**Hand-over after the visit to the college's robot-fighting team**

The team wants one machine for the coming season: a radio-controlled pincer combat robot that catches an opponent between two claws and shoves it about the arena. Their students will assemble it in their own workshop and repair it between bouts, so they want bolts, spares and good access. One a year is all we plan for. It is a middle-priced job: catalogue units where possible, money only where a failure ends the fight.

What they need:

- Ready to fight, within the class limit of 100 kg.
- Within 1.2 m by 1.2 m of floor at any claw position, and 400 mm high without the aerial.
- Takes opponents 500 to 700 mm wide and up to 100 kg. They are clamped and pushed along the floor, never lifted.
- At least 2 kN at the claw tips over that range, claws shut within 1 s, 20 open-and-shut cycles in a bout.
- 1,500 W of drive for a three-minute bout, and at least 3.5 m/s. Their charging bench is set for 25.6 V packs.
- Drives and grips either way up; it will be thrown over.
- Goes on fighting after a blow of 3 kN upward under one claw tip.
- When the radio signal is lost, the wheels stop and the grip lets go. A marshal must be able to cut the power from outside, whichever way up it lies.
- All stored energy is renewed between bouts with the wheels on.
- They keep their 40 MHz six-channel transmitter.

The arena is indoors, with a smooth steel floor, sparks, grit and constant hammering.

Between our shop and its suppliers we can have parts sawn, turned, milled, bent, rolled, welded, laser or water cut, cast, moulded, printed, gear-cut, hardened, ground, plated and painted.

# The design

## What the claws must do

A 700 mm opponent has to pass between the tips, and a 500 mm one must still be held. With claws about 560 mm ahead of their hinges, 2 kN at a tip is 1.1 kN m at each hinge. The rest of the machine has to fit round that moment inside 100 kg.

The other load cases are a 3 kN blow under one tip, a 100 kg opponent dragged over steel, and the claws flying shut when an opponent slips out.

## The body is the pincer

| Choice | Sized at the brief's limits | Verdict |
|---|---|---|
| Fixed hull, two claws with 150 mm levers inside | 2 kN × 560/150 = 7.5 kN each: two cylinders of 98 mm bore at 10 bar | Loses: two large cylinders, plus a hull |
| Two hinged half-bodies, one cylinder between their tails | Shut: 2 kN × 598/299 = 4.0 kN, 71 mm bore | Chosen, with 80 mm bore |
| Electric screw between the tails | 4.0 kN × 0.223 m in 1 s = 0.9 kW at full force all the way | Loses: a third motor, larger than either drive motor |
| Second pair of driven wheels in front | About 9 kg a wheel | Loses: breaks the class limit |
| Ball supports above and below each claw | Four catalogue units of at least 3 kN | Chosen |

Each half is a welded box 190 mm deep, with claw, drive and tail in one piece. The hinges stand 90 mm apart and the tail pins 342 mm behind them. Each half opens 8.7° and shuts 10.2° from mid-position. The tip gap runs from 798 mm to 450 mm, where the end buffer begins to work.

## Keeping two halves in step

The cylinder only sets the angle between the halves; the centre frame could still swing. Two toothed sectors of module 2 and 45 mm pitch radius hold it on the centre line.

The frame is a keel and a top link, each 12 mm thick, on a 35 × 70 mm post. The 3 kN blow is estimated to twist the links on the post with 580 N m. Two 10 mm dowels 50 mm apart take 580/0.050 = 11.6 kN each, or 148 MPa in shear. The M6 screws only clamp.

The blow also tilts a half on its hinge: 3 kN × 631 mm = 1.9 kN m. The pin bears in the lugs' doublers, 195 mm apart: 9.7 kN, acting 26 mm from the top link. The hollow 30 mm pin sees 120 MPa. An opponent caught at the claws' root is worse: at 12 bar the claw presses with 6.0 kN × 370/95 = 23 kN, so the hinge takes 29 kN. Half of that at each lug bends the pin to 180 MPa.

## Gas, grip and the slip-out

At 10 bar the 80 mm bore gives 5.0 kN. The tips press with 3.6 kN open and 2.6 kN at the buffer.

A cycle fills 2.1 l at 11 bar absolute, about 42 g of carbon dioxide, so a 1.1 kg bottle holds enough for 26. A regulator feeds a 0.75 l buffer tank, where any liquid boils off. The 5/3 valve, without current, shuts off the tank and vents both ends of the cylinder.

When an opponent slips out, the jaws carry an estimated 210 J. A polyurethane buffer of 2.8 kN/mm stops them in 12.2 mm at 34 kN, if the gas has stopped pushing by then. The 20 mm tail pins then see 55 MPa in double shear. The cylinder's 16 bar rating covers only 1.6 MPa × 5,027 mm² = 8.0 kN on its head, and a head torn off under gas could injure someone. It is therefore ordered with piston, rod, both ends and their fixings proved by its maker for the buffer's full 2.8 kN/mm × 12.5 mm = 35 kN, and is not fitted until that proof is in hand. A slotted link between two dogs ends the travel at about 12.5 mm. It runs from half to half, so its load, 13.7 kN at the relief pressure, bypasses the sectors.

## Wheels taller than the body

Tyres of 350 mm stand clear of the body on both sides. At full opening 13 mm remain under the fold of the claws; 300 mm tyres would leave about 3 mm.

| Each wheel | Need | Given |
|---|---|---|
| Speed | 3.5 m/s | 3,200 rpm / 13.3 = 240 rpm, 4.4 m/s |
| Torque, dragging 100 kg at friction 0.4 | 392 N × 0.175 / 2 = 34 N m | 28 N m rated, 88 N m peak |

The motors are 24 V, 750 W units. An enclosed 18:60 pair and an open 17:68 pair, at 94% together, drive the hub. At peak the last pair carries 88/0.068 = 1.3 kN on 20 mm wide teeth.

The hub runs on two sealed 6005 bearings on a fixed 25 mm axle. With 300 N of weight, 500 N of peak pull and the gear's tooth force, 583 N × 87 mm + 1.4 kN × 13 mm = 69 N m at most bends the axle at its root, about 45 MPa. Landings load it more; axle and bearings still have to be worked out for them before release.

## Armour that is also the frame

Top and bottom plates are 4 mm, claw faces, tip facets and outer walls 3 mm, and the throat and inner claw walls 4 mm. At the claw's 50 mm hole the 3 kN blow gives about 40 MPa in the face, and at the ball's 52 mm bore about 50 MPa, even without the pad round it. Hardness against teeth and hammers therefore chooses the steel.

| Pieces | Material | Process, and what it asks |
|---|---|---|
| Plates, claw faces, walls, hatch, wheel discs, stop link | Wear steel 450 HB | Laser, the tail walls also rolled; tabs and notches place the other walls, which need no welding jig |
| Ribs, bulkheads, doublers, tail shelves | S355 | Laser, welded; bulkheads tapped |
| Ball pads, tail bosses and collars | S355 | Turned, welded |
| Wheel drums, bottle band and foot | S355 | Laser, rolled or folded, welded |
| Keel, top link | Aluminium 7075-T6 | Laser outline; all seats in one milling set-up |
| Post, spine, gear cases, motor plates | Aluminium 6061-T6 | Sawn, laser cut or from block, then milled |
| Hubs, hub rings | Aluminium 6061-T6 | Turned, drilled |
| Deck, battery strap | Aluminium 5052-H32 | Laser; milled or folded |
| Pins, axles, layshafts, dogs, cylinder eyes | 42CrMo4 | Turned; pins and shafts toughened and ground |
| Gears, sectors | 42CrMo4 | Turned or laser cut, drilled, hobbed, hardened |
| Hinge bushes | Phosphor bronze | Turned, pressed in |

Hinge and tail bores are reamed in line after welding, because welding moves them.

Bought: motors, cylinder, valves, bottle, tank, battery, controllers, bearings, ball units, treads and radio.

## Power, leads and hoses

The charging bench settles the pack: LiFePO4, 25.6 V, 10 Ah. A bout takes 1,500 W × 0.05 h / 25.6 V = 2.9 Ah before motor losses; even three minutes at a steady 140 A is 7 Ah.

Current passes a 200 A fuse and two removable links in series. One link lies under an opening in the top and the other over one in the belly, so one can always be pulled.

Electrics fill the right half and gas the left. The left motor's leads and the valve lead cross through a 30 mm opening in the spine, with slack for the whole travel. The aerial lead leaves through the hollow right hinge pin.

## Building it, and the pit

1. Weld each shell up from its belly, ream, paint.
2. Fit electrics or gas through the open inner side, then the gearbox built on the bench.
3. Assemble the frame, hinge on the right half, and fit stop link and cylinder.
4. Hinge on the left half, meshing the sectors.
5. Fit hubs, wheels, ball units and aerial, then battery and bottle, and the power links last.

Between bouts the battery drops through a belly hatch on four screws. With its hose undone and two band screws slackened, the 117 mm bottle slides out through the 124 mm high shoulder slot.

## Against the brief

- **Mass, 100 kg:** 99.6 kg budget; to be weighed. It counts 0.41 kg for each ball unit and 5.7 kg for the cylinder, of which 0.3 kg is an allowance for its stronger fixings. Six holes in each large layshaft gear save 0.4 kg in all. The margin is only 0.4 kg, so the cylinder's weight is settled with its maker before it is ordered. The guard, covers or larger bottle named below need weight saved elsewhere.
- **Floor space, 1.2 m square:** met; 1,070 mm wide when shut, about 1,030 mm long when open.
- **Height, 400 mm:** met, 350 mm.
- **Opponents 500 to 700 mm wide:** met at the tips, 450 to 798 mm. The claws narrow toward their root, so a 700 mm opponent enters only about 250 mm.
- **Tip force, 2 kN:** met, 2.6 kN at the weakest position.
- **Shutting in 1 s:** 223 mm at 300 mm/s is 0.74 s; to be tested once the throttles are set.
- **20 cycles:** not shown. The gas is enough for 26, but boiling off 20 × 42 g = 0.84 kg chills the bottle and drops its pressure toward the regulator's 10 bar. That has to be worked out; a larger bottle may be needed.
- **1,500 W, three minutes, 25.6 V:** met by rating, 2 × 750 W; 2 × 39 A × 0.05 h = 3.9 Ah of 10 Ah.
- **3.5 m/s:** met, 4.4 m/s at rated motor speed.
- **Pushing 100 kg:** partly missed. With an estimated 60% of the weight on the tyres and friction of 0.8, they pull 469 N. That drags a skidding opponent at friction 0.4, but not one on locked rubber tyres, which needs 785 N. Even with all the weight on the tyres they would pull only 99.6 × 9.81 × 0.8 = 782 N, so a question to the team: is dragging skidding opponents enough? Dragging at 34 N m a wheel also loads the motors about a quarter over their rating; their heating is to be tested.
- **Either way up:** met by layout, with 13 mm under either face; the whip has to bend flat, or it needs a spring foot: to be tried.
- **3 kN blow:** to be tested. Frame and pin have strength in hand. Landing squarely on a ball unit, the blow would be three times the 1 kN rating of one with a 19 mm ball; the four here have 30 mm balls and are rated for at least 3 kN. Their 76 mm pads pass it to the claw face at 3,000/(π × 76 × 3) = 4 MPa in shear.
- **Signal loss and outside cut-off:** the cut-off is met by layout; the failsafe is to be tested. The price is that a radio dropout also loses the grip.
- **Renewal with wheels on:** met; the bottle passes about 18 mm ahead of the tyre, and the hatch is clear of both.
- **40 MHz, six channels:** met by the receiver chosen.
- **Sparks, grit, hammering:** not shown. Screws are locked, and board and battery sit on rubber and foam, but board and bus bars are bare. They need a coating and covers, which aren't in the model yet.
- **Middle price:** not shown; quotes are to be asked for.

Still open: the buffer has well under 1 mm in hand before the stop link meets, so gas that still pushes at that moment loads the link. At 5.0 kN that makes 210 J + 5.0 kN × 12.5 mm = 273 J, and the buffer takes 219 J. Before release it needs more travel, or link and dogs must be worked out for the rest. The last gear pair is open to grit and needs a guard, not drawn so far.

Weak spots I accept: the small balls want a smooth floor. The cylinder's cap-end eye is machined to suit its own cylinder, so the two are replaced together.

design.py (build123d, millimetres) builds the pieces and their assembly, and ends with product, the parts list, where each made piece names the folder of its shop programs. Its other words: bodies: what moves as one, the first standing still; joins: how the copies of a body hold; joints: a tree, each at 0 in the pose drawn; stops: copies that meet at the end of a range; loops: pins that close a linkage; couples: gears, screws, belts and cables; rolls: how it runs on the floor; cables: drawn only; order: each copy with the way it comes from, and how far; show: about six seconds of the product at work; along: threaded on before the wire is fixed; bends: pressed aside as the other moves; yearly: how many are made in a year; spec: the ratings, loads, sizes and flows of such a product; drives: what moves each axis; tools: tool points with their payload. Part 1 of 4:

FILE: design.py
"""Pincer combat robot: two welded jaws on twin hinges, one gas ram between their tails, a driven wheel on each tail.

Sizes lie in the body's plane: x across, y to the rear, z out of the plane, from midway between the hinges.
They are given for the right half. The left half is the right one turned over, and the whole body is pitched nose down.
"""
import math

from build123d import *


# ---------------------------------------------------------------- plan of a jaw
HINGE, LUG_R = (45, 0), 43
TAIL, TAIL_R = (255, 342), 50
THROAT = (25, -43)
ROOT_IN, ROOT_OUT = (265, -130), (420, -35)  # the claw's faces slope from the fold between these
KNEE_IN, KNEE_OUT = (339, -456), (423, -430)
POINT = (314, -578)  # where the tip facets would meet
WAIST = (270, 110)
DEPTH, CLAW_SLOPE = 190, 10.8
PLATE, SKIN, GRIP_WALL = 4, 3, 4  # top and bottom plates; claw faces and outer walls; walls that grip
TOP, ROOM = DEPTH / 2, DEPTH / 2 - PLATE
WELD_GAP = 0.2
TAB, TAB_AT, TAB_SHORT, TAB_PLAY, FOLD_TAB = 16, (0.2, 0.8), 0.5, 0.1, 4  # tabs into the belly place each wall for welding
OPEN, SHUT = 8.7, 10.2  # degrees that each jaw turns from here

INNER_HOLE, INNER_HOLE_SIZE = (184, -23), (92, 82)
OUTER_HOLE, OUTER_HOLE_D = (307, -38), 67
COVER, COVER_D, COVER_T, COVER_HOLE_D, COVER_PCD, COVER_TURN = (177, -17), 114, 3, 84, 98, 80
SMALL_D = 5
LEFT_SMALL_HOLES = [(259, 7), (245, -66), (128, -7)]
RIVETS, RIVET_D, RIVET_HEAD = [(198, 148), (183, 158)], 4, (7, 2.4)
LOOM_TIE, LOOM_SAG, LOOM_TAIL = (308, 57), 5, [(8, 0), (-7, 6), (-17, 20)]
RIGHT_SMALL_HOLES = [(251, 252), (241, 200), (206, 165), (131, 167), (121, 151), (290, 10), (334, -1), (318, 42), (262, -104), LOOM_TIE]
CLAW_HOLES = [((345, -158), 74), ((362, -258), 56), ((372, -357), 50)]
CLAW_SMALL_D = 6
CLAW_SMALL_HOLES = [(331, -238), (384, -227), (392, -290), (346, -302)]
RIGHT_CLAW_HOLES = [(318, -115), (336, -106), (380, -109), (283, -135), (287, -166), (302, -167), (395, -178)]
THROAT_HOLES = ([(115, 76), (116, 12), (207, 72), (206, 31), (210, 12), (205, -70)], [(228, -59)])  # right and left; along the wall, and up
GRIP_HOLE_D, GRIP_HOLES, GRIP_SMALL_HOLES = 12, [[(along, z) for z in (-48, 48)] for along in (165, 130)], [(53, 50), (48, -60)]  # in the claws' inner walls
SHOULDER_SLOT_FROM, SHOULDER_SLOT = 14, (178, 124)
SKIRT_FROM, SKIRT_Z, SKIRT_RUN, SKIRT_END_Z = 85, 52, 55, 86  # the tail wall forks round the ram at this bearing
SHELF_Z, SHELF_FRONT = 66, 28
RIB_X, RIB_Y, RIB_HOLE_D = 356, (-207, -300), (106, 60)  # root and neck rib

# ---------------------------------------------------------------- hinges and centre frame
PIN_D, PIN_PLAY, PIN_BORE, PIN_HEAD, PIN_END = 30, 0.1, 20, (40, 6), 5
PIN_LEAD_D, PIN_LEAD_Z, PIN_LEAD_BEARING = 6, 45, 40  # cross hole for the aerial lead
LEAD_BUSH_SIZE = (3, PIN_LEAD_D - 0.1, 4.5)
SHIM = (PIN_D, 42, 1)  # DIN 988; the packs are chosen on the welded jaw, to leave CLIP_PLAY and END_FLOAT
CLIP_GROOVE, CLIP_T, CLIP_D, CLIP_PLAY = (28.6, 1.6), 1.5, 37, 0.3  # DIN 471 for a 30 shaft
DOUBLER_T = 5
PIN_TOP = TOP + DOUBLER_T + SHIM[2]
PIN_GRIP = 2 * PIN_TOP + CLIP_PLAY
DOUBLER = [(28, -32), (102, -25), (102, -16), (78, -15), (76, 28), (95, 29), (95, 38), (34, 40)]
SECTOR_SCREWS, SECTOR_SET_SCREW = [(13, 10), (18, -5)], 85  # the set screw's bearing
SECTOR_MODULE, SECTOR_TEETH, SECTOR_T = 2, 45, 10
SECTOR_HUB_R, SECTOR_FAN, SECTOR_BACKLASH = 27, 33, 0.3
SECTOR_TIP_R = SECTOR_MODULE * (SECTOR_TEETH + 2) / 2
SECTOR_CHAMFER = 1.5  # on the teeth's upper ends, which pass under the other jaw's lug
BUSH_D, BUSH_PRESS, BUSH_FLANGE = 36, 0.06, (44, 2)
LINK_T, LINK_R, END_FLOAT = 12, 28, 0.5
KEEL_Z = -ROOM + BUSH_FLANGE[1]
LINK_Z = ROOM - SECTOR_T - END_FLOAT - SHIM[2] - BUSH_FLANGE[1] - LINK_T
DECK_T, DECK_W, DECK_REAR, DECK_R = 4, 140, 160, 10
DECK_Z = LINK_Z - DECK_T
DECK_SCREWS = [(0, 88), (0, 126)]
TREAD_BAR, TREAD_DEPTH, TREAD_PITCH = (28, 3), 0.5, 6.5  # the tread plate's bars are milled in
TREAD_CELL, TREAD_FROM = 34, (14, 143)
POST = (35, 70)
POST_H = DECK_Z - KEEL_Z - LINK_T
POST_Y = -LINK_R + POST[1] / 2
SPINE_T, SPINE_Y = 12, (POST[1] - LINK_R, DECK_REAR)
POST_SCREWS = [(x, y) for x in (-9, 9) for y in (-3, 17)]
# A blow of 3 kN under one claw twists top link and keel on the post with 580 N m: 11.6 kN on each of two dowels
POST_DOWELS, POST_DOWEL_D, POST_DOWEL_L, POST_DOWEL_IN, POST_DOWEL_SLOT = [(0, -18), (0, 32)], 10, (30, 35), 19, 12
LINK_TAIL = [((x, 33), 12) for x in (9, -9)]
KEEL_SCREWS, KEEL_END_R = [*POST_SCREWS, (0, 56), (0, 90)], 12
FRAME_THREAD = 20
CABLE_WAY, CABLE_WAY_D, GROMMET_LIP = (66, 26), 30, 3  # y and z in the spine
SPINE_HOLES, SPINE_HOLE_D = [(126, -48), (126, 16)], 30  # lightening holes
VALVE, VALVE_SIZE, VALVE_HOLES, COIL_L = (126, -16), (76, 34, 22), [(-22, 0), (22, 0)], 44  # on the spine's left side
VALVE_INLET, VALVE_OUTLETS, ELBOW = (0, -42), [(10, 27), (-10, 45)], 18  # corners of the push-in elbows, and their reach

# The travel ends on a slotted link from jaw to jaw, so that its 11.4 kN pass the sectors by
DOG_ARM, DOG_BEARING, DOG_D, DOG_PLAY, DOG_SPIGOT, DOG_SLIP, DOG_HEAD, DOG_SCREW = 160, 66, 26, 0.4, 20, 0.02, (34, 4), 10
STOP_LINK_T, STOP_LINK_R, STOP_LINK_FLOAT = 6, 22, 1

# ---------------------------------------------------------------- ram
TAIL_PIN_D, TAIL_PIN_PLAY, TAIL_PIN_HEAD, TAIL_PIN_L = 20, 0.1, (26, 5), 178
BOSS_D, COLLAR_PROUD, SET_SCREW_Z, SET_SCREW_TURN, PIN_GROOVE = 36, 5, 34, 110, (18, 10)
EYE_D, EYE_T, EYE_NOSE, EYE_SHOULDER, EYE_PLAY = 40, 26, 20, 22, 1
# The cap end's eye is milled to a line scribed with it screwed home in its cylinder, so that the barrel's flats lie square to the pin
EYE_THREAD, EYE_RELIEF = (16, 1.5, 22), (13.6, 3)  # M16 x 1.5, screwed home to the shoulder with thread lock
EYE_BUSH_D, EYE_BUSH_PRESS = 23, 0.06
EYE_CHAMFER, EYE_THREAD_LEAD = 8, 1.2
BOSS_END = EYE_T / 2 + EYE_PLAY
RAM_BORE, RAM_ROD, RAM_STROKE, RAM_FLATS, RAM_CAP, RAM_PISTON = 80, 25, 230, 93, 32, 20
RAM_CONE, RAM_LENGTH, RAM_SHORTEST = 47, 371, 395  # from the right tail pin
RAM_PORTS, PORT_OFFSET, PORT_THREAD = (63, 361), 20, (16.66, 1.337, 9)  # G3/8
RAM_BAR, RELIEF_BAR, RATED_BAR = 10, 12, 16
# When an opponent slips out, the jaws fly shut. A buffer of 2.8 kN/mm in the ram's head stops them before the stop link meets
BUFFER, BUFFER_GIVE, RAM_HEAD = (RAM_ROD + 1, 66, 42), 13, 20
EXHAUST_BODY, EXHAUST_AXIS, EXHAUST_INLET = Vector(53, -27, 23), Vector(-9, 26, 38).normalized(), 27  # from the port

# ---------------------------------------------------------------- wheel drive: x to the rear, y up, z out along the axle
WHEEL, TOE = (389, 288), 2.5
TYRE_D, TYRE_W, TYRE_T, TYRE_CROWN = 350, 128, 10, 3
TYRE_STRETCH = 0.02  # the band is so much smaller than the drum
GROOVE_W, GROOVE_DEPTH = 3.5, 4
# The two treads differ: pitches, bearing of the first, and each groove's start, middle and end, across and along.
RIGHT_TREAD = (6, 43, [((68, -6), (0, 55), (-34, 104)), ((68, 62), (53, 75), (40, 88)), ((68, 122), (32, 129), (5, 142))])
LEFT_TREAD = (12, 24, [((68, -2), (36, 20), (10, 62)), ((68, 38), (42, 58), (22, 88)), ((68, 83), (52, 80), (39, 72))])
TREAD_SCREW, TREAD_SINK, TREAD_ROWS, ROW_SCREWS = (4, 10), 5, [(-35, 24), (0, 12), (35, 24)], 12  # rows: across, and bearing of the first screw
DRUM_D, DRUM_T, DRUM_W = TYRE_D - 2 * TYRE_T, 4, 124
DISC_T, DISC_Z = 3, 8
DISC_HOLES = [(70, 105, 0), (44, 90, 60), (30, 125, 32), (30, 125, -32)]  # diameter, radius and bearing, three of each
FLANGE_D, WHEEL_PCD, WHEEL_SPIGOT, RING_T, DRIVE_PIN = 96, 76, 56, 9, (8, 20)
HUB_Z, HUB_WAIST, HUB_BORE, GEAR_SPIGOT, GEAR_PCD = (-84, DISC_Z + DISC_T + RING_T), 58, 41, 62, 80
HUB_FLANGES = (10, 12)
HUB_BEARING, LAY_BEARING = (25, 47, 12), (15, 35, 11)  # 6005-2RS and 6202-2RS, sealed on both sides
HUB_BEARING_Z, HUB_FLOAT = (HUB_Z[0], 4), 0.2  # the outer bearing stops on the spacer, short of its shoulder
HUB_SEAT, LAY_SEAT = HUB_BEARING[1] - 0.02, LAY_BEARING[1] + 0.01  # N7 where the outer ring turns; H7, a push fit, where it stands
LAYSHAFT_D, AXLE_SEAT_D = LAY_BEARING[0] + 0.01, HUB_BEARING[0] - 0.01  # m5 where the inner ring turns, g6 where it stands
DOWEL_PRESS = 0.03  # a dowel's hole is reamed so much under its size
LAY_THREAD, AXLE_THREAD, SLIP = 16, 24, 0.04  # depths of the shafts' threads; play of a slip fit
AXLE_D, AXLE_COLLAR, SPACER_D = HUB_BEARING[0], 31, (25.5, 31)
FAST_MODULE, MOTOR_TEETH, LAY_GEAR_TEETH = 1.5, 18, 60
SLOW_MODULE, LAY_PINION_TEETH, WHEEL_TEETH = 2, 17, 68
BACKLASH, GEAR_W, HUB_FILLET, KEYWAY_R = 0.15, 20, 0.8, 0.5
GEAR_HUB_D = 19.2  # the abutment of a 6202's inner ring; the keyway runs out open through it
GEAR_HOLES, LAY_GEAR_HOLES = (16, 102), (20, 52)  # diameter and circle
LAY_BEARING_ANGLE, MOTOR_BEARING_ANGLE = 202, 110  # from the axle to the layshaft, and from there to the motor
BULKHEAD_Z, BULKHEAD_T, BULKHEAD_X, BULKHEAD_NECK = -120, 6, (-168, 29), 45
BULKHEAD_HOLES = [((-92, 42), 64), ((-18, 68), 26)]
CASE_T, CASE_FLOOR, NOSE_END, NOSE_R, NOSE_LIP = 24, 4, -87, (24, 22), (26, 3)
CASE_SCREWS = [(-150, 70), (-150, -22), (-128, -72), (-28, -68), (-36, 52)]
EAR_SCREWS = [(12, -34), (12, 34)]
CASE_DOWELS, DOWEL, DOWEL_SLOT = [(-139, -47), (-40, 28)], (6, 40), 8  # motor plate and bulkhead have a hole for the first and a slot for the second
CASE_EDGE, POCKET_R, CASE_R = 10, (49, 42), (54, 52)  # round screws; pocket and outline at layshaft and motor
MOTOR_PLATE_T, LAY_FLOAT = 15, 0.2
MOTOR_D, MOTOR_L, MOTOR_SPIGOT, MOTOR_PCD, MOTOR_SHAFT = 110, 128, 32, 80, 12
MOTOR_POLES = [(-28, -20), (-28, 20)]
MOTOR_NM, MOTOR_PEAK_NM, MOTOR_RPM, GEARING_SHARE = 2.2, 7, 3200, 0.94  # the peak is at the controller's 120 A
CASE_Z = BULKHEAD_Z - CASE_T
MOTOR_Z = CASE_Z - MOTOR_PLATE_T
FAST_Z, LAY_GEAR_W, MOTOR_PINION_W = -129, 13, 14  # outer faces of the first pair
LAY_BEARING_Z = (CASE_Z - LAY_BEARING[2], NOSE_END - NOSE_LIP[1] - LAY_BEARING[2])
LAY_PINION_Z, LAY_PINION_W, LAY_COLLAR = NOSE_END - NOSE_LIP[1], 24, 20
LAY_END = HUB_Z[0] + (GEAR_W + LAY_PINION_W) / 2
LAY_KEY, MOTOR_KEY = (5, 12, 3, 2.3), (4, 10, 2.5, 1.8)  # DIN 6885: width, length, depth in shaft and in hub
LAY_KEY_Z = (-136.5, -76)
END_GAP = 0.5  # a shaft ends short of the washer that clamps its hub

# ---------------------------------------------------------------- ball supports
# The blow of 3 kN may land squarely on a ball
BALL_AT, BALL_D, BALL_FLANGE, BALL_CUP, BALL_SCREW_SPAN = (375, -423), 30, (74, 3.5), (45, 20), 60
PAD_D, PAD_H = 76, 10
PAD_SPIGOT = (52, SKIN - TAB_SHORT)

# ---------------------------------------------------------------- gas, in the left jaw
BOTTLE_D, BOTTLE_L, BOTTLE_WALL, BOTTLE_CORNERS, BOTTLE_NECK = 117, 210, 6, (14, 38), 40
PIN_SLEEVE = (PIN_D, 38, POST_H)  # the bottle's base stops on it
BOTTLE_AT = (HINGE[0] + PIN_SLEEVE[1] / 2, 35.5)  # it lies across, in line with the shoulder's slot
BOTTLE_OUTLET, BOTTLE_THREAD = (BOTTLE_L + 20, 21), (21.8, 1.814, 12)  # along the bottle, and from its axis; W21.8 x 1/14, DIN 477 no. 6
UNION_HOSE, UNION_TURN = (26, 27), 30  # reach and height of the hose's ferrule
BAND_X, BAND_W, BAND_R, BAND_BEND, BAND_EAR, BAND_SCREW_SPAN = 180, 120, 6, 76, 22, 46  # it also shields the bottle under the hand hole
LINER_T, LINER_SQUEEZE, LINER_GAP = 3, 0.5, 36
BAND_SPACER = (6.4, 12, 8)  # the ears are drawn down on it, which sets the liner's squeeze
FOOT_W, FOOT_SCREWS = 76, [(x, y) for x in (-21, 21) for y in (-45, 45)]
TANK, TANK_D, TANK_H, TANK_WALL, TANK_FOOT, TANK_PCD = (290, -75), 90, 160, 2.5, (48, 14), 32
TANK_PORT, TANK_OUTLET, GAS_THREAD = (51, 46), (64, 116), (13.16, 1.337, 9)  # radius and height; G1/4
REGULATOR_INLET = (0, -32, 24)
HOSE_D, SUPPLY_D = 6, 8

# ---------------------------------------------------------------- electrics, in the right jaw
BATTERY, BATTERY_SIZE, BATTERY_LEDGE = (190, 37), (151, 110, 110), (21, 52, 50)  # the socket is sunk in the ledge
BATTERY_PLUG, BATTERY_TONGUE, POLE_PITCH = (19, 44, 30), (9, 36, 16), 22
FOAM_FITTED, FOAM_FREE, FOAM_W, FOAM_X = (6, 8), (8.5, 11.5), 12, 48.5  # beside the battery, and over and under it
STRAP_T, STRAP_W, STRAP_R, STRAP_FOOT, STRAP_PLAY = 3, 110, 3, 24, 1
STRAP_TAB, STRAP_TAB_Y = (48, 30), 29
STRAP_IN = (BATTERY_SIZE[1] + 2 * FOAM_FITTED[0], BATTERY_SIZE[2] + 2 * FOAM_FITTED[1] - PLATE)
STRAP_SCREWS, HATCH_SCREWS = ([(x, y) for x in xs for y in (-76, 76)] for xs in ((0,), (-40, 40)))
STRAP_FEET = STRAP_SCREWS + HATCH_SCREWS
WING = [(STRAP_W / 2, 21), (94, 65), (167, 65), (167, 115), (STRAP_W / 2, 115)]  # on the strap's front leg, for links and lamp
HATCH, HATCH_R, HATCH_LAP, HATCH_EDGE, HATCH_HEAD_HOLE = (BATTERY_SIZE[0] + 4, STRAP_IN[0]), 4, 6, 11, 12  # the opening under the battery
UNIT_THREAD = 10  # depth of the M4 threads in the electric units
CONTROLLER_AT, CONTROLLER_SIZE, CONTROLLER_H = [(31, -15), (-31, -15)], (58, 70), 28
CONTROLLER_POLES, CONTROLLER_HOLES = [(x, y) for y in (-27, 27) for x in (-22, 22)], [(0, -28), (0, 28)]  # minus, plus and the motor's two
LAMP_AT, LAMP_FOOT, LAMP_HOLES = (155, ROOM), (18, 30, 12), [(0, -10), (0, 10)]  # it shines through the shoulder's slot either way up
LINK_SIZE, LINK_TONGUE, LINK_GRIP, LINK_BOSS = (46, 30, 21), (38, 18, 8), 22, (18, 12)
LINK_LOOP = (18, 5, 12)  # radius, half the wire and straight legs: an eye of 26 by 25 for a finger
LINK_AT = [(OUTER_HOLE[0] - BATTERY[0], ROOM + way * (LINK_SIZE[1] / 2 + 1)) for way in (1, -1)]  # one under the outer hole, one over its like in the belly
PANEL_AT, PANEL_PITCH = [(53, ROOM), (-19, ROOM), (45, 55), *LINK_AT], 30  # plus bar, minus bar, fuse and links
STUD_BASE, STUD_BAR, STUD_SPAN, STUD_L, LUG_Z = (70, 28, 16), (66, 20, 4), 50, 18, 26
LEAD_FUSE, LEAD_FUSE_Z = (14, 28, 14), 31
CLINCH = {5: (6.4, 8.7, 2), 6: (8.7, 11, 4)}  # hole, and the body's diameter and height
BOARD, BOARD_SIZE, BOARD_SCREWS = (150, 46), (96, 60, 1.6), [(114, 46), (186, 65), (186, 27)]
BOARD_BUFFER_D, BOARD_LIFT, BOARD_THREAD = 10, 15, 5.5
BOARD_PLUGS = {"supply": (-18, -21), "valve": (22, -21), "receiver": (-16, 22), "right": (6, 22), "left": (22, 22)}
RECEIVER, RECEIVER_TURN, RECEIVER_SIZE = (209, 95), -5, (53, 50, 20)
TIE_ROWS, TIE = (19, -5, -14), (3.6, 1.2)
PLUG_L, PLUG_PRESS, PLUG_SINK = 24, 0.1, 2  # the plug is knurled
WHIP_D, WHIP_L, WHIP_KNEE, WHIP_LEAN, WHIP_BEARING = 6, 400, 28, 30, 37
AERIAL_D, AERIAL = 1.2, [(208, -20, 384), (203, -29, 345), (190, -23, 292), (192, -24, 238), (203, -32, 208), (199, -30, 159)]

CLEAR = {4: 4.5, 5: 5.5, 6: 6.6, 8: 9}  # clearance holes, ISO 273
SUNK_HEAD = 2.24  # ISO 10642
WASHER = {5: (5.3, 15, 1.2), 6: (6.4, 18, 1.6), 10: (10.5, 30, 2.5)}  # ISO 7093
LEAD_IN = 0.5
BASE = (Align.CENTER, Align.CENTER, Align.MIN)


# ================================================================ geometry
def polar(r, angle, about=(0, 0)):
    return (about[0] + r * math.cos(math.radians(angle)), about[1] + r * math.sin(math.radians(angle)))


def bearing_of(p, q):
    return math.degrees(math.atan2(q[1] - p[1], q[0] - p[0]))


def ring_of(pcd, count, start=0, about=(0, 0)):
    return [polar(pcd / 2, start + k * 360 / count, about) for k in range(count)]


def shifted(points, by):
    return [(x + by[0], y + by[1]) for x, y in points]


def tangent_normal(a, b):
    """Bearing of the outward normal of the line that runs from circle a to circle b, each (centre, radius)."""
    return bearing_of(a[0], b[0]) - math.degrees(math.acos((a[1] - b[1]) / math.dist(a[0], b[0])))


def belt(circles):
    """The face inside a belt laid anticlockwise round circles; radius 0 is a corner, a negative one a hollow."""
    normals = [tangent_normal(a, b) for a, b in zip(circles, circles[1:] + circles[:1])]
    edges = []
    for k, (centre, r) in enumerate(circles):
        arrive, leave = normals[k - 1], normals[k]
        if r:
            wrap = (leave - arrive) % 360 if r > 0 else -((arrive - leave) % 360)
            edges.append(Edge.make_three_point_arc(*(polar(r, arrive + wrap * f, centre) for f in (0, 0.5, 1))))
        ahead, ahead_r = circles[(k + 1) % len(circles)]
        edges.append(Edge.make_line(polar(r, leave, centre), polar(ahead_r, leave, ahead)))
    return Face(Wire(edges))


def corners(*points):
    return [(p, 0) for p in points]


def gear_face(module, teeth, backlash=BACKLASH):
    """Involute teeth of 20 degrees, the first on +x."""
    pitch = module * teeth / 2
    base, tip, root = pitch * math.cos(math.radians(20)), pitch + module, pitch - 1.25 * module

    def half_tooth(r):
        involute = [math.tan(a) - a for a in (math.radians(20), math.acos(min(base / r, 1)))]
        return math.degrees((math.pi * module - backlash) / (4 * pitch) + involute[0] - involute[1])

    foot = max(base, root)
    flank = [foot + (tip - foot) * f for f in (0, 0.1, 0.3, 0.6, 1)]
    step, edges = 360 / teeth, []
    for k in range(teeth):
        middle = k * step
        for side in (-1, 1):
            edges.append(Edge.make_spline([Vector(polar(r, middle + side * half_tooth(r))) for r in flank]))
            if foot > root:
                edges.append(Edge.make_line(*(polar(r, middle + side * half_tooth(foot)) for r in (root, foot))))
        edges.append(Edge.make_three_point_arc(*(polar(tip, middle + f * half_tooth(tip)) for f in (-1, 0, 1))))
        edges.append(Edge.make_three_point_arc(*(polar(root, middle + a) for a in (half_tooth(foot), step / 2, step - half_tooth(foot)))))
    return Face(Wire(edges))


def meshing(teeth, turn, other_teeth, toward):
    """The turn of a gear that lies toward that bearing from a gear turned by turn, and meshes with it."""
    return (toward + 180 - (180 - teeth * (toward - turn)) / other_teeth) % (360 / other_teeth)


def rod(d, z0, z1, *at, mode=Mode.ADD):
    with Locations(*[(*p, z0) for p in at or [(0, 0)]]):
        Cylinder(d / 2, z1 - z0, align=BASE, mode=mode)


def bore(d, z0, z1, *at):
    rod(d, z0, z1, *at, mode=Mode.SUBTRACT)


def block(size, z0, z1, *at, mode=Mode.ADD):
    with Locations(*[(*p, z0) for p in at or [(0, 0)]]):
        Box(*size, z1 - z0, align=BASE, mode=mode)


def stub(d, start, way, length, mode=Mode.ADD):
    with Locations(Plane(origin=start, z_dir=way)):
        Cylinder(d / 2, length, align=BASE, mode=mode)


def sunk_holes(size, z, way, *at):
    """Countersunk holes for ISO 10642 screws in the face at z, which looks along way (1 or -1)."""
    with Locations(*[Plane(origin=(*p, z), z_dir=(0, 0, way)) for p in at]):
        CounterSinkHole(CLEAR[size] / 2, SUNK_HEAD * size / 2, counter_sink_angle=90)


def lead_in(part, *rims, size=LEAD_IN, at=(0, 0)):
    """Chamfers the circular edges round an upright axis that are given as (diameter, z)."""
    circles = part.edges().filter_by(GeomType.CIRCLE)
    chamfer([e for e in circles if any(abs(2 * e.radius - d) < 0.001 and (e.arc_center - Vector(*at, z)).length < 0.001 for d, z in rims)], size)


def dowel_seats(d, slot, thickness, first, second, play=0):
    """A hole for the first dowel, and for the second a slot that points at it."""
    bore(d, 0, thickness, first)
    with BuildSketch() as seat, Locations(second):
        SlotOverall(slot, d + play, rotation=bearing_of(first, second))
    extrude(seat.sketch, thickness, mode=Mode.SUBTRACT)


def hub_keyway(shaft, key, z0, z1):
    reach = shaft / 2 + key[3]
    with BuildSketch(Plane.XY.offset(z0)) as keyway, Locations((reach / 2, 0)):
        RectangleRounded(reach, key[0], KEYWAY_R)
    extrude(keyway.sketch, z1 - z0, mode=Mode.SUBTRACT)


def key_seat(shaft, key, z):
    return Plane(origin=(shaft / 2 - key[2], 0, z), x_dir=(0, 0, 1), z_dir=(1, 0, 0))


FOLD = bearing_of(ROOT_IN, ROOT_OUT)
SLOPE = math.radians(CLAW_SLOPE)
TAIL_START = tangent_normal((WAIST, 0), (TAIL, TAIL_R))
TAIL_WRAP = (tangent_normal((TAIL, TAIL_R), (HINGE, LUG_R)) - TAIL_START) % 360
TAIL_TANGENT = polar(TAIL_R, TAIL_START, TAIL)
TAIL_RUN = math.dist(WAIST, TAIL_TANGENT)
LAY = polar(SLOW_MODULE * (LAY_PINION_TEETH + WHEEL_TEETH) / 2, LAY_BEARING_ANGLE)
MOTOR = polar(FAST_MODULE * (MOTOR_TEETH + LAY_GEAR_TEETH) / 2, MOTOR_BEARING_ANGLE, LAY)
MOTOR_SCREWS = ring_of(MOTOR_PCD, 4, MOTOR_BEARING_ANGLE + 45)
LAY_TURN = meshing(WHEEL_TEETH, 0, LAY_PINION_TEETH, LAY_BEARING_ANGLE)
MOTOR_TURN = meshing(LAY_GEAR_TEETH, LAY_TURN, MOTOR_TEETH, MOTOR_BEARING_ANGLE)
RATIO = WHEEL_TEETH / LAY_PINION_TEETH * LAY_GEAR_TEETH / MOTOR_TEETH
DOG = polar(DOG_ARM, DOG_BEARING, HINGE)
COVER_SCREWS = ring_of(COVER_PCD, 2, COVER_TURN)
TIE_HOLES = [polar(side * (RECEIVER_SIZE[0] + TIE[1]) / 2, RECEIVER_TURN, polar(row, RECEIVER_TURN + 90, RECEIVER)) for row in TIE_ROWS for side in (-1, 1)]
BOARD_HOLES = [(BOARD[0] - x, y - BOARD[1]) for x, y in BOARD_SCREWS]
WHEEL_BOLTS, DRIVE_PINS, GEAR_SCREWS = ring_of(WHEEL_PCD, 3), ring_of(WHEEL_PCD, 3, 60), ring_of(GEAR_PCD, 6, 30)
TREAD_SCREWS = [(first + k * 360 / ROW_SCREWS, row) for k in range(ROW_SCREWS) for row, first in TREAD_ROWS]
PANEL_SCREWS = [(side * PANEL_PITCH / 2, 0) for side in (-1, 1)]
PANEL_HOLES = [p for at in PANEL_AT for p in shifted(PANEL_SCREWS, at)] + shifted(LAMP_HOLES, LAMP_AT)
STRAP_TOP_HOLES = [p for at in CONTROLLER_AT for p in shifted(CONTROLLER_HOLES, at)]
TANK_SCREWS = ring_of(TANK_PCD, 3, 90)
LOOM_SPAN = math.dist(LOOM_TIE, OUTER_HOLE) - OUTER_HOLE_D / 2
WHIP_TIP = polar(WHIP_L, 90 - WHIP_LEAN, (0, WHIP_KNEE))
DRIVE = Plane(origin=(*WHEEL, 0), x_dir=(*polar(1, 90 - TOE), 0), z_dir=(*polar(1, -TOE), 0))


def span(p, turn):
    """From a point of the right jaw to its like on the left one, with each jaw opened by turn."""
    return 2 * polar(math.dist(HINGE, p), bearing_of(HINGE, p) + turn, HINGE)[0]


def on_claw(p):
    """A point of the plan on the sloping claw face: along the fold, and up the slope."""
    along, back = polar(math.dist(ROOT_IN, p), bearing_of(ROOT_IN, p) - FOLD)
    return (along, back / math.cos(SLOPE))


def claw_top(p):
    return TOP + on_claw(p)[1] * math.sin(SLOPE)


def claw_room(*points):
    """Half the height that is free between the claw faces at all of these points."""
    return min(ROOM, *(claw_top(p) - SKIN / math.cos(SLOPE) for p in points))


def open_corner(before, corner, after):
    """Two walls that meet at an outside corner end so far short of it: their inner edges touch, and the weld fills the vee."""
    return SKIN * math.tan(math.radians((bearing_of(corner, after) - bearing_of(before, corner)) % 360) / 2)


def wall(p, q, thickness, short_p=0, short_q=0):
    return polar(short_p, bearing_of(p, q), p), polar(short_q, bearing_of(q, p), q), thickness


AT_POINT, AT_KNEE, AT_ROOT = open_corner(KNEE_IN, POINT, KNEE_OUT), open_corner(POINT, KNEE_OUT, ROOT_OUT), open_corner(KNEE_OUT, ROOT_OUT, WAIST)
THROAT_WALL = wall(THROAT, ROOT_IN, GRIP_WALL)
CLAW_INNER_WALL = wall(ROOT_IN, KNEE_IN, GRIP_WALL)
TIP_INNER_FACET = wall(KNEE_IN, POINT, SKIN, 0, AT_POINT)
TIP_OUTER_FACET = wall(POINT, KNEE_OUT, SKIN, AT_POINT, AT_KNEE)
CLAW_OUTER_WALL = wall(KNEE_OUT, ROOT_OUT, SKIN, AT_KNEE, AT_ROOT)
SHOULDER_WALL = wall(ROOT_OUT, WAIST, SKIN, AT_ROOT)
TAIL_WALL = wall(WAIST, TAIL_TANGENT, SKIN)


def wall_plane(run):
    """The inner face of a wall: x along it, y up, z outward."""
    p, q, thickness = run
    along = bearing_of(p, q)
    return Plane(origin=(*polar(thickness, along + 90, p), 0), x_dir=(*polar(1, along), 0), z_dir=(*polar(1, along - 90), 0))


def wall_x(run, y):
    """Where a wall's inner face crosses that y."""
    plane = wall_plane(run)
    return plane.origin.X + (y - plane.origin.Y) * plane.x_dir.X / plane.x_dir.Y


def rib_run(y):
    """A rib as a wall from the claw's inner wall to its outer one."""
    ys = (y, y - SKIN)
    return wall((max(wall_x(CLAW_INNER_WALL, v) for v in ys), y - SKIN), (min(wall_x(CLAW_OUTER_WALL, v) for v in ys), y - SKIN), SKIN)


RIBS = [rib_run(y) for y in RIB_Y]
BULKHEAD = wall(*[tuple(DRIVE.from_local_coords((x, 0, BULKHEAD_Z + BULKHEAD_T)))[:2] for x in (BULKHEAD_X[0], 0)], BULKHEAD_T)
FOLD_RUN = wall(ROOT_OUT, ROOT_IN, FOLD_TAB)


def tab_middles(run):
    return [share * math.dist(*run[:2]) for share in TAB_AT]


def tab_plans(run, play=0):
    """The corners of a wall's tabs in the plan, or with play those of their notches."""
    p, q, thickness = run
    along, half = bearing_of(p, q), TAB / 2 + play
    box = [(-half, -play), (half, -play), (half, thickness + play), (-half, thickness + play)]
    return [[polar(v, along + 90, polar(middle + u, along, p)) for u, v in box] for middle in tab_middles(run)]


def plates_of(outlines, thickness, mode):
    for outline in outlines:
        extrude(Face(Wire.make_polygon(outline)), thickness, dir=(0, 0, 1), mode=mode)


def nose_circles(room=0):
    return [(LAY, NOSE_R[0] + room), ((0, 0), NOSE_R[1] + room)]


def tail_window():
    """The opening in the tail wall that the gear case's nose passes."""
    seen = [(wall_plane(TAIL_WALL).to_local_coords(DRIVE.from_local_coords((*c, NOSE_END - 10))), r) for c, r in nose_circles(3)]
    return belt([((c.X, c.Y), r) for c, r in seen])


# ================================================================ welded shell
def jaw_plate(holes):
    """A top or bottom plate with its lug and tail, and further holes as (diameter, centres)."""
    with BuildPart() as plate:
        extrude(belt([*corners(THROAT, ROOT_IN, ROOT_OUT, WAIST), (TAIL, TAIL_R), (HINGE, LUG_R)]), PLATE, dir=(0, 0, 1))
        bore(PIN_D + 2 * WELD_GAP, 0, PLATE, HINGE)
        bore(BOSS_D + 2 * WELD_GAP, 0, PLATE, TAIL)
        for d, centres in holes:
            bore(d, 0, PLATE, *centres)
    return plate.part


def make_right_top_plate():
    return jaw_plate([(COVER_HOLE_D, [COVER]), (OUTER_HOLE_D, [OUTER_HOLE]), (4, shifted(COVER_SCREWS, COVER)),
                      (CLEAR[5], SECTOR_SCREWS), (SMALL_D, RIGHT_SMALL_HOLES + TIE_HOLES)])


def make_left_top_plate():
    with BuildPart() as plate:
        add(jaw_plate([(OUTER_HOLE_D, [OUTER_HOLE]), (CLEAR[5], SECTOR_SCREWS), (SMALL_D, LEFT_SMALL_HOLES), (RIVET_D + 0.1, RIVETS)]))
        with BuildSketch(), Locations(INNER_HOLE):
            SlotOverall(*INNER_HOLE_SIZE)
        extrude(amount=PLATE, mode=Mode.SUBTRACT)
    return plate.part


def bottom_plate(holes):
    with BuildPart() as plate:
        add(jaw_plate([(DOG_SPIGOT, [DOG]), *holes]))
        plates_of(tab_plans(FOLD_RUN), PLATE, Mode.ADD)
        plates_of([notch for run in (THROAT_WALL, SHOULDER_WALL, BULKHEAD) for notch in tab_plans(run, TAB_PLAY)], PLATE, Mode.SUBTRACT)
    return plate.part


def make_right_bottom_plate():
    with BuildPart() as plate:
        add(bottom_plate([(CLEAR[5], shifted(STRAP_FEET, BATTERY)), (OUTER_HOLE_D, [OUTER_HOLE])]))
        with BuildSketch(), Locations(BATTERY):
            RectangleRounded(*HATCH, HATCH_R)
        extrude(amount=PLATE, mode=Mode.SUBTRACT)
    return plate.part


def make_left_bottom_plate():
    return bottom_plate([(CLEAR[6], [(BAND_X + y, BOTTLE_AT[1] + x) for x, y in FOOT_SCREWS] + shifted(TANK_SCREWS, TANK))])


def make_battery_hatch():
    """Under the bottom plate. The strap's own two screws pass it freely, and stay in when the battery is changed."""
    rim = [((x * HATCH[0] / 2, y * HATCH[1] / 2), HATCH_LAP) for x in (-1, 1) for y in (-1, 1)] + [(p, HATCH_EDGE) for p in HATCH_SCREWS]
    with BuildPart() as hatch:
        extrude(belt(sorted(rim, key=lambda circle: bearing_of((0, 0), circle[0]))), SKIN, dir=(0, 0, 1))
        bore(CLEAR[5], 0, SKIN, *HATCH_SCREWS)
        bore(HATCH_HEAD_HOLE, 0, SKIN, *STRAP_SCREWS)
    return hatch.part


FACE_LEAN = SKIN * math.tan(SLOPE)  # a square cut through a claw face leans so far in the plan


def claw_face(small_holes):
    outline = [on_claw(p) for p in (ROOT_IN, KNEE_IN, TIP_INNER_FACET[1], TIP_OUTER_FACET[0], KNEE_OUT, ROOT_OUT)]
    with BuildPart() as face:
        with BuildSketch():
            Polygon(*[(x, min(y, -FACE_LEAN - WELD_GAP)) for x, y in outline], align=None)
        extrude(amount=SKIN)
        for centre, d in [*CLAW_HOLES, (BALL_AT, PAD_SPIGOT[0] + 2 * WELD_GAP)]:
            bore(d, 0, SKIN, on_claw(centre))
        bore(CLAW_SMALL_D, 0, SKIN, *map(on_claw, small_holes))
    return face.part


def make_right_claw_face():
    return claw_face(CLAW_SMALL_HOLES + RIGHT_CLAW_HOLES)


def make_left_claw_face():
    return claw_face(CLAW_SMALL_HOLES)


def make_lower_claw_face():
    walls = (CLAW_INNER_WALL, TIP_INNER_FACET, TIP_OUTER_FACET, CLAW_OUTER_WALL, *RIBS)
    with BuildPart() as face:
        add(claw_face(CLAW_SMALL_HOLES))
        plates_of([shifted(map(on_claw, notch), (0, -FACE_LEAN / 2)) for run in walls for notch in tab_plans(run, TAB_PLAY + FACE_LEAN / 2)], SKIN, Mode.SUBTRACT)
        plates_of([shifted(map(on_claw, notch), (0, -FACE_LEAN)) for notch in tab_plans(FOLD_RUN, TAB_PLAY)], SKIN, Mode.SUBTRACT)
    return face.part


def wall_plate(run, *holes):
    """A wall as high as the room between the plates or claw faces over it, with tabs on its lower edge; holes as (diameter, centres)."""
    p, q, thickness = run
    length, inward = math.dist(p, q), bearing_of(p, q) + 90
    start, end = (claw_room(e, polar(thickness, inward, e)) for e in (p, q))
    with BuildPart() as plate:
        with BuildSketch():
            Polygon((0, -start), (length, -end), (length, end), (0, start), align=None)
            for middle, plan in zip(tab_middles(run), tab_plans(run)):
                with Locations((middle, 0)):
                    Rectangle(TAB, min(TOP - TAB_SHORT, *map(claw_top, plan)), align=(Align.CENTER, Align.MAX))
        extrude(amount=thickness)
        for d, centres in holes:
            bore(d, 0, thickness, *centres)
    return plate.part


def make_right_throat_wall():
    return wall_plate(THROAT_WALL, (SMALL_D, THROAT_HOLES[0]), (CLEAR[4], BOARD_SCREWS))


def make_left_throat_wall():
    return wall_plate(THROAT_WALL, (SMALL_D, THROAT_HOLES[1]))


def make_right_claw_inner_wall():
    return wall_plate(CLAW_INNER_WALL, (GRIP_HOLE_D, GRIP_HOLES[0]))


def make_left_claw_inner_wall():
    return wall_plate(CLAW_INNER_WALL, (GRIP_HOLE_D, GRIP_HOLES[1]), (SMALL_D, GRIP_SMALL_HOLES))


def make_claw_outer_wall():
    return wall_plate(CLAW_OUTER_WALL)


def make_tip_inner_facet():
    return wall_plate(TIP_INNER_FACET)


def make_tip_outer_facet():
    return wall_plate(TIP_OUTER_FACET)


def make_shoulder_wall():
    with BuildPart() as plate:
        add(wall_plate(SHOULDER_WALL))
        with BuildSketch(), Locations((SHOULDER_SLOT_FROM - AT_ROOT + SHOULDER_SLOT[0] / 2, 0)):
            SlotOverall(*SHOULDER_SLOT)
        extrude(amount=SKIN, mode=Mode.SUBTRACT)
    return plate.part


def make_tail_wall():
    inside, fork = TAIL_R - SKIN, SKIRT_FROM - TAIL_START
    roll = Axis((TAIL_RUN, 0, -inside), (0, 1, 0))

    def rolled_to(angle):
        return Plane(Pos(TAIL_RUN, 0, -inside) * Rot(0, angle, 0) * Pos(0, 0, inside))

    with BuildPart() as plate:
        block((TAIL_RUN, 2 * ROOM), 0, SKIN, (TAIL_RUN / 2, 0))
        extrude(tail_window(), SKIN, dir=(0, 0, 1), mode=Mode.SUBTRACT)
        with BuildSketch(Plane.YZ.offset(TAIL_RUN)), Locations((0, SKIN / 2)):
            Rectangle(2 * ROOM, SKIN)
        revolve(axis=roll, revolution_arc=fork)
        with BuildSketch(Plane(origin=rolled_to(fork).origin, x_dir=(0, 1, 0), z_dir=rolled_to(fork).x_dir)):
            with Locations(*[(side * (ROOM + SKIRT_Z) / 2, SKIN / 2) for side in (-1, 1)]):
                Rectangle(ROOM - SKIRT_Z, SKIN)
        revolve(axis=roll, revolution_arc=TAIL_WRAP - fork)
        with BuildSketch(rolled_to(TAIL_WRAP)):
            Polygon((0, SKIRT_Z), (SKIRT_RUN, SKIRT_END_Z), (SKIRT_RUN, ROOM), (0, ROOM), align=None)
            mirror(about=Plane.XZ)
        extrude(amount=SKIN)
    return plate.part


def make_tail_shelf():
    with BuildPart() as shelf:
        rod(2 * (TAIL_R - SKIN - WELD_GAP), 0, SKIN)
        block((2 * TAIL_R, TAIL_R), 0, SKIN, (0, -SHELF_FRONT - TAIL_R / 2), mode=Mode.SUBTRACT)
        bore(BOSS_D + 2 * WELD_GAP, 0, SKIN)
    return shelf.part


def claw_rib(k):
    return wall_plate(RIBS[k], (RIB_HOLE_D[k], [(RIB_X - RIBS[k][0][0], 0)]))


def make_root_rib():
    return claw_rib(0)


def make_neck_rib():
    return claw_rib(1)


def drive_bulkhead(down):
    """down: the way along y in which the belly lies."""
    front, rear = BULKHEAD_X
    with BuildPart() as plate:
        with BuildSketch():
            Polygon((front, -ROOM), (0, -ROOM), (rear, -BULKHEAD_NECK), (rear, BULKHEAD_NECK), (0, ROOM), (front, ROOM), align=None)
            with Locations(*[(front + middle, down * ROOM) for middle in tab_middles(BULKHEAD)]):
                Rectangle(TAB, 2 * (PLATE - TAB_SHORT))
        extrude(amount=BULKHEAD_T)
        extrude(belt(nose_circles(0.5)), BULKHEAD_T, dir=(0, 0, 1), mode=Mode.SUBTRACT)
        for centre, d in BULKHEAD_HOLES:
            bore(d, 0, BULKHEAD_T, centre)
        bore(6, 0, BULKHEAD_T, *CASE_SCREWS, *EAR_SCREWS)
        dowel_seats(DOWEL[0], DOWEL_SLOT, BULKHEAD_T, *CASE_DOWELS, 2 * TAB_PLAY)
    return plate.part


def make_right_drive_bulkhead():
    return drive_bulkhead(-1)


def make_left_drive_bulkhead():
    return drive_bulkhead(1)


def make_lower_doubler():
    with BuildPart() as doubler:
        extrude(belt([*corners(*DOUBLER[1:-1]), (HINGE, LUG_R)]) & belt(corners((0, DOUBLER[0][1]), *DOUBLER, (0, DOUBLER[-1][1]))), DOUBLER_T, dir=(0, 0, 1))
        bore(PIN_D, 0, DOUBLER_T, HINGE)
    return doubler.part


def upper_doubler(way):
    with BuildPart() as doubler:
        add(make_lower_doubler())
        sunk_holes(5, DOUBLER_T if way > 0 else 0, way, *SECTOR_SCREWS)
    return doubler.part


def make_right_doubler():
    return upper_doubler(1)


def make_left_doubler():
    return upper_doubler(-1)


def make_tail_boss():
    """Flush with the plate, under the pin's head; a set screw keeps the pin."""
    length = TOP - BOSS_END
    with BuildPart() as boss:
        rod(BOSS_D, 0, length)
        bore(TAIL_PIN_D, 0, length)
        lead_in(boss, (BOSS_D, 0), (TAIL_PIN_D, 0), (TAIL_PIN_D, length))
        stub(8, (0, 0, SET_SCREW_Z - BOSS_END), (1, 0, 0), BOSS_D, Mode.SUBTRACT)
    return boss.part


def make_tail_collar():
    length = TOP + COLLAR_PROUD - BOSS_END
    with BuildPart() as collar:
        rod(BOSS_D, 0, length)
        bore(TAIL_PIN_D, 0, length)
        lead_in(collar, (BOSS_D, 0), (TAIL_PIN_D, 0))
        lead_in(collar, (BOSS_D, length), (TAIL_PIN_D, length), size=1)
    return collar.part


def make_ball_pad():
    with BuildPart() as pad:
        rod(PAD_D, 0, PAD_H)
        rod(PAD_SPIGOT[0], -PAD_SPIGOT[1], 0)
        bore(BALL_CUP[0] + 1, -PAD_SPIGOT[1], PAD_H)
        lead_in(pad, (PAD_D, PAD_H), (BALL_CUP[0] + 1, PAD_H), size=1)
        lead_in(pad, (PAD_SPIGOT[0], -PAD_SPIGOT[1]))
        bore(5, 0, PAD_H, *ring_of(BALL_SCREW_SPAN, 2))
    return pad.part


def make_round_cover():
    with BuildPart() as cover:
        rod(COVER_D, 0, COVER_T)
        sunk_holes(4, COVER_T, 1, *COVER_SCREWS)
    return cover.part


# ================================================================ hinges and centre frame
HINGES = [HINGE, (-HINGE[0], HINGE[1])]


def make_hinge_pin():
    """From the underside of its head downward."""
    shank, grip = PIN_D - PIN_PLAY, PIN_GRIP
    end = -grip - PIN_END
    with BuildPart() as pin:
        rod(shank, end, 0)
        rod(PIN_HEAD[0], 0, PIN_HEAD[1])
        bore(shank, -grip - CLIP_GROOVE[1], -grip)
        rod(CLIP_GROOVE[0], -grip - CLIP_GROOVE[1], -grip)
        bore(PIN_BORE, end, PIN_HEAD[1])
        lead_in(pin, (shank, end), (PIN_HEAD[0], PIN_HEAD[1]), (PIN_BORE, PIN_HEAD[1]), size=1)
        stub(PIN_LEAD_D, (0, 0, PIN_LEAD_Z - PIN_TOP), (1, 0, 0), PIN_D, Mode.SUBTRACT)
    return pin.part


def make_hinge_bush():
    flange_d, flange_t = BUSH_FLANGE
    with BuildPart() as bush:
        rod(flange_d, -flange_t, 0)
        rod(BUSH_D + BUSH_PRESS, 0, LINK_T)
        bore(PIN_D, -flange_t, LINK_T)
        lead_in(bush, (BUSH_D + BUSH_PRESS, LINK_T), (PIN_D, LINK_T), (PIN_D, -flange_t))
    return bush.part


SECTOR_TURN = (180 + 180 / SECTOR_TEETH, 0)  # the right sector shows a gap to the left one's tooth


def on_sector(side, p):
    """A point of the right half's plan on that side's sector."""
    bearing = bearing_of(HINGE, p)
    return polar(math.dist(HINGE, p), (180 - bearing if side else bearing) - SECTOR_TURN[side])

def sector_blank(side):
    with BuildSketch() as blank:
        with BuildLine():
            ends = [polar(SECTOR_TIP_R, a) for a in (-SECTOR_FAN, SECTOR_FAN)]
            back = SECTOR_FAN + math.degrees(math.acos(SECTOR_HUB_R / SECTOR_TIP_R))
            ThreePointArc(ends[0], (SECTOR_TIP_R, 0), ends[1])
            Line(ends[1], polar(SECTOR_HUB_R, back))
            ThreePointArc(polar(SECTOR_HUB_R, back), (-SECTOR_HUB_R, 0), polar(SECTOR_HUB_R, -back))
            Line(polar(SECTOR_HUB_R, -back), ends[0])
        make_face()
    return blank.face()


def sector(side):
    with BuildPart() as part:
        extrude(sector_blank(side) & gear_face(SECTOR_MODULE, SECTOR_TEETH, SECTOR_BACKLASH), SECTOR_T, dir=(0, 0, 1))
        with BuildSketch(Plane.XZ), Locations((SECTOR_TIP_R, SECTOR_T)):
            RegularPolygon(SECTOR_CHAMFER, 4)
        revolve(axis=Axis.Z, mode=Mode.SUBTRACT)
        bore(PIN_D, 0, SECTOR_T)
        bore(5, 0, SECTOR_T, *[on_sector(side, p) for p in SECTOR_SCREWS])
        stub(5, (0, 0, SECTOR_T / 2), (*on_sector(side, polar(1, SECTOR_SET_SCREW, HINGE)), 0), SECTOR_HUB_R + 1, Mode.SUBTRACT)
    return part.part


def make_right_sector():
    return sector(0)


def make_left_sector():
    return sector(1)


def make_top_link():
    with BuildPart() as link:
        extrude(belt([(HINGES[0], LINK_R), *LINK_TAIL, (HINGES[1], LINK_R)]), LINK_T, dir=(0, 0, 1))
        bore(BUSH_D, 0, LINK_T, *HINGES)
        sunk_holes(6, LINK_T, 1, *POST_SCREWS)
        dowel_seats(POST_DOWEL_D, POST_DOWEL_SLOT, LINK_T, *POST_DOWELS)
    return link.part


def make_keel():
    with BuildPart() as keel:
        extrude(belt([(HINGES[0], LINK_R), (KEEL_SCREWS[-1], KEEL_END_R), (HINGES[1], LINK_R)]), LINK_T, dir=(0, 0, 1))
        bore(BUSH_D, 0, LINK_T, *HINGES)
        sunk_holes(6, 0, -1, *KEEL_SCREWS)
        dowel_seats(POST_DOWEL_D, POST_DOWEL_SLOT, LINK_T, *POST_DOWELS)
    return keel.part


def make_post():
    with BuildPart() as post:
        block(POST, 0, POST_H)
        for z0 in (0, POST_H - FRAME_THREAD):
            bore(6, z0, z0 + FRAME_THREAD, *shifted(POST_SCREWS, (0, -POST_Y)))
            bore(POST_DOWEL_D - DOWEL_PRESS, z0, z0 + FRAME_THREAD, *shifted(POST_DOWELS, (0, -POST_Y)))
    return post.part


SPINE_Z = (KEEL_Z + LINK_T, DECK_Z)
VALVE_SCREWS = shifted(VALVE_HOLES, VALVE)
SPINE_EDGE_HOLES = [(6, y, -1) for _, y in KEEL_SCREWS[len(POST_SCREWS):]] + [(5, y, 1) for _, y in DECK_SCREWS]


def make_spine():
    """x to the rear, y up, z toward the right."""
    with BuildPart() as spine:
        block((SPINE_Y[1] - SPINE_Y[0], POST_H), 0, SPINE_T, (sum(SPINE_Y) / 2, sum(SPINE_Z) / 2))
        bore(CABLE_WAY_D, 0, SPINE_T, CABLE_WAY)
        bore(SPINE_HOLE_D, 0, SPINE_T, *SPINE_HOLES)
        bore(4, 0, SPINE_T, *VALVE_SCREWS)
        for size, y, way in SPINE_EDGE_HOLES:
            stub(size, (y, SPINE_Z[way > 0], SPINE_T / 2), (0, -way, 0), FRAME_THREAD, Mode.SUBTRACT)
    return spine.part


def tread_bars():
    """Middle and bearing of each bar: groups of five, crosswise in turn."""
    def on_deck(x, y):
        return abs(x) < DECK_W / 2 - 3 and SPINE_Y[0] + 6 < y < DECK_REAR - 2 and all(math.dist((x, y), s) > 8 for s in DECK_SCREWS)

    bars = []
    for i in range(-4, 3):
        for j in range(-4, 3):
            cell = polar(j * TREAD_CELL, 135, polar(i * TREAD_CELL, 45, TREAD_FROM))
            turn = 45 + 90 * ((i + j) % 2)
            for k in range(-2, 3):
                middle = polar(k * TREAD_PITCH, turn + 90, cell)
                if all(on_deck(*polar(share * (TREAD_BAR[0] - TREAD_BAR[1]), turn, middle)) for share in (-0.5, -0.25, 0, 0.25, 0.5)):
                    bars.append((middle, turn))
    return bars


def make_deck(bars=True):
    side = DECK_W / 2
    with BuildPart() as deck:
        extrude(belt([(HINGE, LINK_R), *[((x, DECK_REAR - DECK_R), DECK_R) for x in (side - DECK_R, DECK_R - side)], (HINGES[1], LINK_R)]), DECK_T, dir=(0, 0, 1))
        bore(PIN_D + 2, 0, DECK_T, *HINGES)
        bore(CLEAR[6], 0, DECK_T, *POST_SCREWS)
        bore(POST_DOWEL_D + 2 * WELD_GAP, 0, DECK_T, *POST_DOWELS)
        sunk_holes(5, DECK_T, 1, *DECK_SCREWS)
        if bars:
            with BuildSketch(Plane.XY.offset(DECK_T)), Locations(*[Location(middle, turn) for middle, turn in tread_bars()]):
                SlotOverall(*TREAD_BAR)
            extrude(amount=-TREAD_DEPTH, mode=Mode.SUBTRACT)
    return deck.part


DOG_SHANK = STOP_LINK_T + STOP_LINK_FLOAT


def make_stop_dog():
    spigot, top = PLATE - END_GAP, DOG_SHANK + DOG_HEAD[1]
    with BuildPart() as dog:
        rod(DOG_SPIGOT - DOG_SLIP, -spigot, 0)
        rod(DOG_D - DOG_PLAY, 0, DOG_SHANK)
        rod(DOG_HEAD[0], DOG_SHANK, top)
        lead_in(dog, (DOG_HEAD[0], top), (DOG_SPIGOT - DOG_SLIP, -spigot))
        bore(DOG_SCREW, -spigot, top)
    return dog.part


def make_stop_link():
    """Along x from the right dog; the left dog runs in its slot."""
    near, far = span(DOG, OPEN) + DOG_PLAY / 2, span(DOG, -SHUT) - DOG_PLAY / 2
    with BuildPart() as link:
        with BuildSketch():
            with Locations((far / 2, 0)):
                SlotCenterToCenter(far, 2 * STOP_LINK_R)
            with Locations(((near + far) / 2, 0)):
                SlotCenterToCenter(far - near, DOG_D, mode=Mode.SUBTRACT)
            Circle(DOG_D / 2, mode=Mode.SUBTRACT)
        extrude(amount=STOP_LINK_T)
    return link.part


# ================================================================ ram
def make_ram_eye():
    """Along z from the pin's centre to the shank; the pin lies along x."""
    size, _, length = EYE_THREAD
    with BuildPart() as eye:
        rod(EYE_D, -EYE_NOSE, EYE_SHOULDER)
        rod(EYE_RELIEF[0], EYE_SHOULDER, EYE_SHOULDER + EYE_RELIEF[1])
        rod(size, EYE_SHOULDER + EYE_RELIEF[1], EYE_SHOULDER + length)
        lead_in(eye, (EYE_D, -EYE_NOSE), size=EYE_CHAMFER)
        lead_in(eye, (size, EYE_SHOULDER + length), size=EYE_THREAD_LEAD)
        block((EYE_D, EYE_D), -EYE_NOSE, EYE_SHOULDER, *[(side * (EYE_T + EYE_D) / 2, 0) for side in (-1, 1)], mode=Mode.SUBTRACT)
        stub(EYE_BUSH_D, (-EYE_D / 2, 0, 0), (1, 0, 0), EYE_D, Mode.SUBTRACT)
    return eye.part


def make_tail_pin():
    shank, (groove_d, groove_w) = TAIL_PIN_D - TAIL_PIN_PLAY, PIN_GROOVE
    groove = SET_SCREW_Z - TOP
    with BuildPart() as pin:
        rod(shank, -TAIL_PIN_L, 0)
        rod(TAIL_PIN_HEAD[0], 0, TAIL_PIN_HEAD[1])
        bore(shank, groove - groove_w / 2, groove + groove_w / 2)
        rod(groove_d, groove - groove_w / 2, groove + groove_w / 2)
        lead_in(pin, (shank, -TAIL_PIN_L), TAIL_PIN_HEAD, size=1)
    return pin.part


# ================================================================ gearbox and wheel
def case_circles(ears):
    screws = [(p, CASE_EDGE) for p in CASE_SCREWS]
    return [*screws[:3], (LAY, CASE_R[0]), screws[3], *[(p, CASE_EDGE) for p in ears], screws[4], (MOTOR, CASE_R[1])]


POCKET = [(LAY, POCKET_R[0]), (MOTOR, POCKET_R[1])]


def make_gear_case():
    """From the face that takes the motor plate."""
    nose, seat = NOSE_END - CASE_Z, LAY_PINION_Z - CASE_Z
    with BuildPart() as case:
        extrude(belt(case_circles(EAR_SCREWS)), CASE_T, dir=(0, 0, 1))
        extrude(belt(nose_circles()), nose, dir=(0, 0, 1))
        extrude(belt(POCKET), CASE_T - CASE_FLOOR, dir=(0, 0, 1), mode=Mode.SUBTRACT)
        bore(LAY_SEAT, 0, seat, LAY)
        bore(NOSE_LIP[0], 0, nose, LAY)
        bore(AXLE_D, 0, nose)
        lead_in(case, (AXLE_D, nose))
        lead_in(case, (LAY_SEAT, CASE_T - CASE_FLOOR), at=LAY)
        bore(CLEAR[6], 0, CASE_T, *CASE_SCREWS, *EAR_SCREWS)
        bore(DOWEL[0] - DOWEL_PRESS, 0, CASE_T, *CASE_DOWELS)
    return case.part


def make_motor_plate():
    """From the motor's face."""
    with BuildPart() as plate:
        extrude(belt(case_circles([])), MOTOR_PLATE_T, dir=(0, 0, 1))
        bore(MOTOR_SPIGOT, 0, MOTOR_PLATE_T, MOTOR)
        bore(LAY_SEAT, MOTOR_PLATE_T - LAY_BEARING[2] - LAY_FLOAT, MOTOR_PLATE_T, LAY)
        bore(NOSE_LIP[0], 0, MOTOR_PLATE_T, LAY)
        lead_in(plate, (LAY_SEAT, MOTOR_PLATE_T), at=LAY)
        sunk_holes(6, MOTOR_PLATE_T, 1, *shifted(MOTOR_SCREWS, MOTOR))
        bore(CLEAR[6], 0, MOTOR_PLATE_T, *CASE_SCREWS)
        dowel_seats(DOWEL[0], DOWEL_SLOT, MOTOR_PLATE_T, *CASE_DOWELS)
    return plate.part
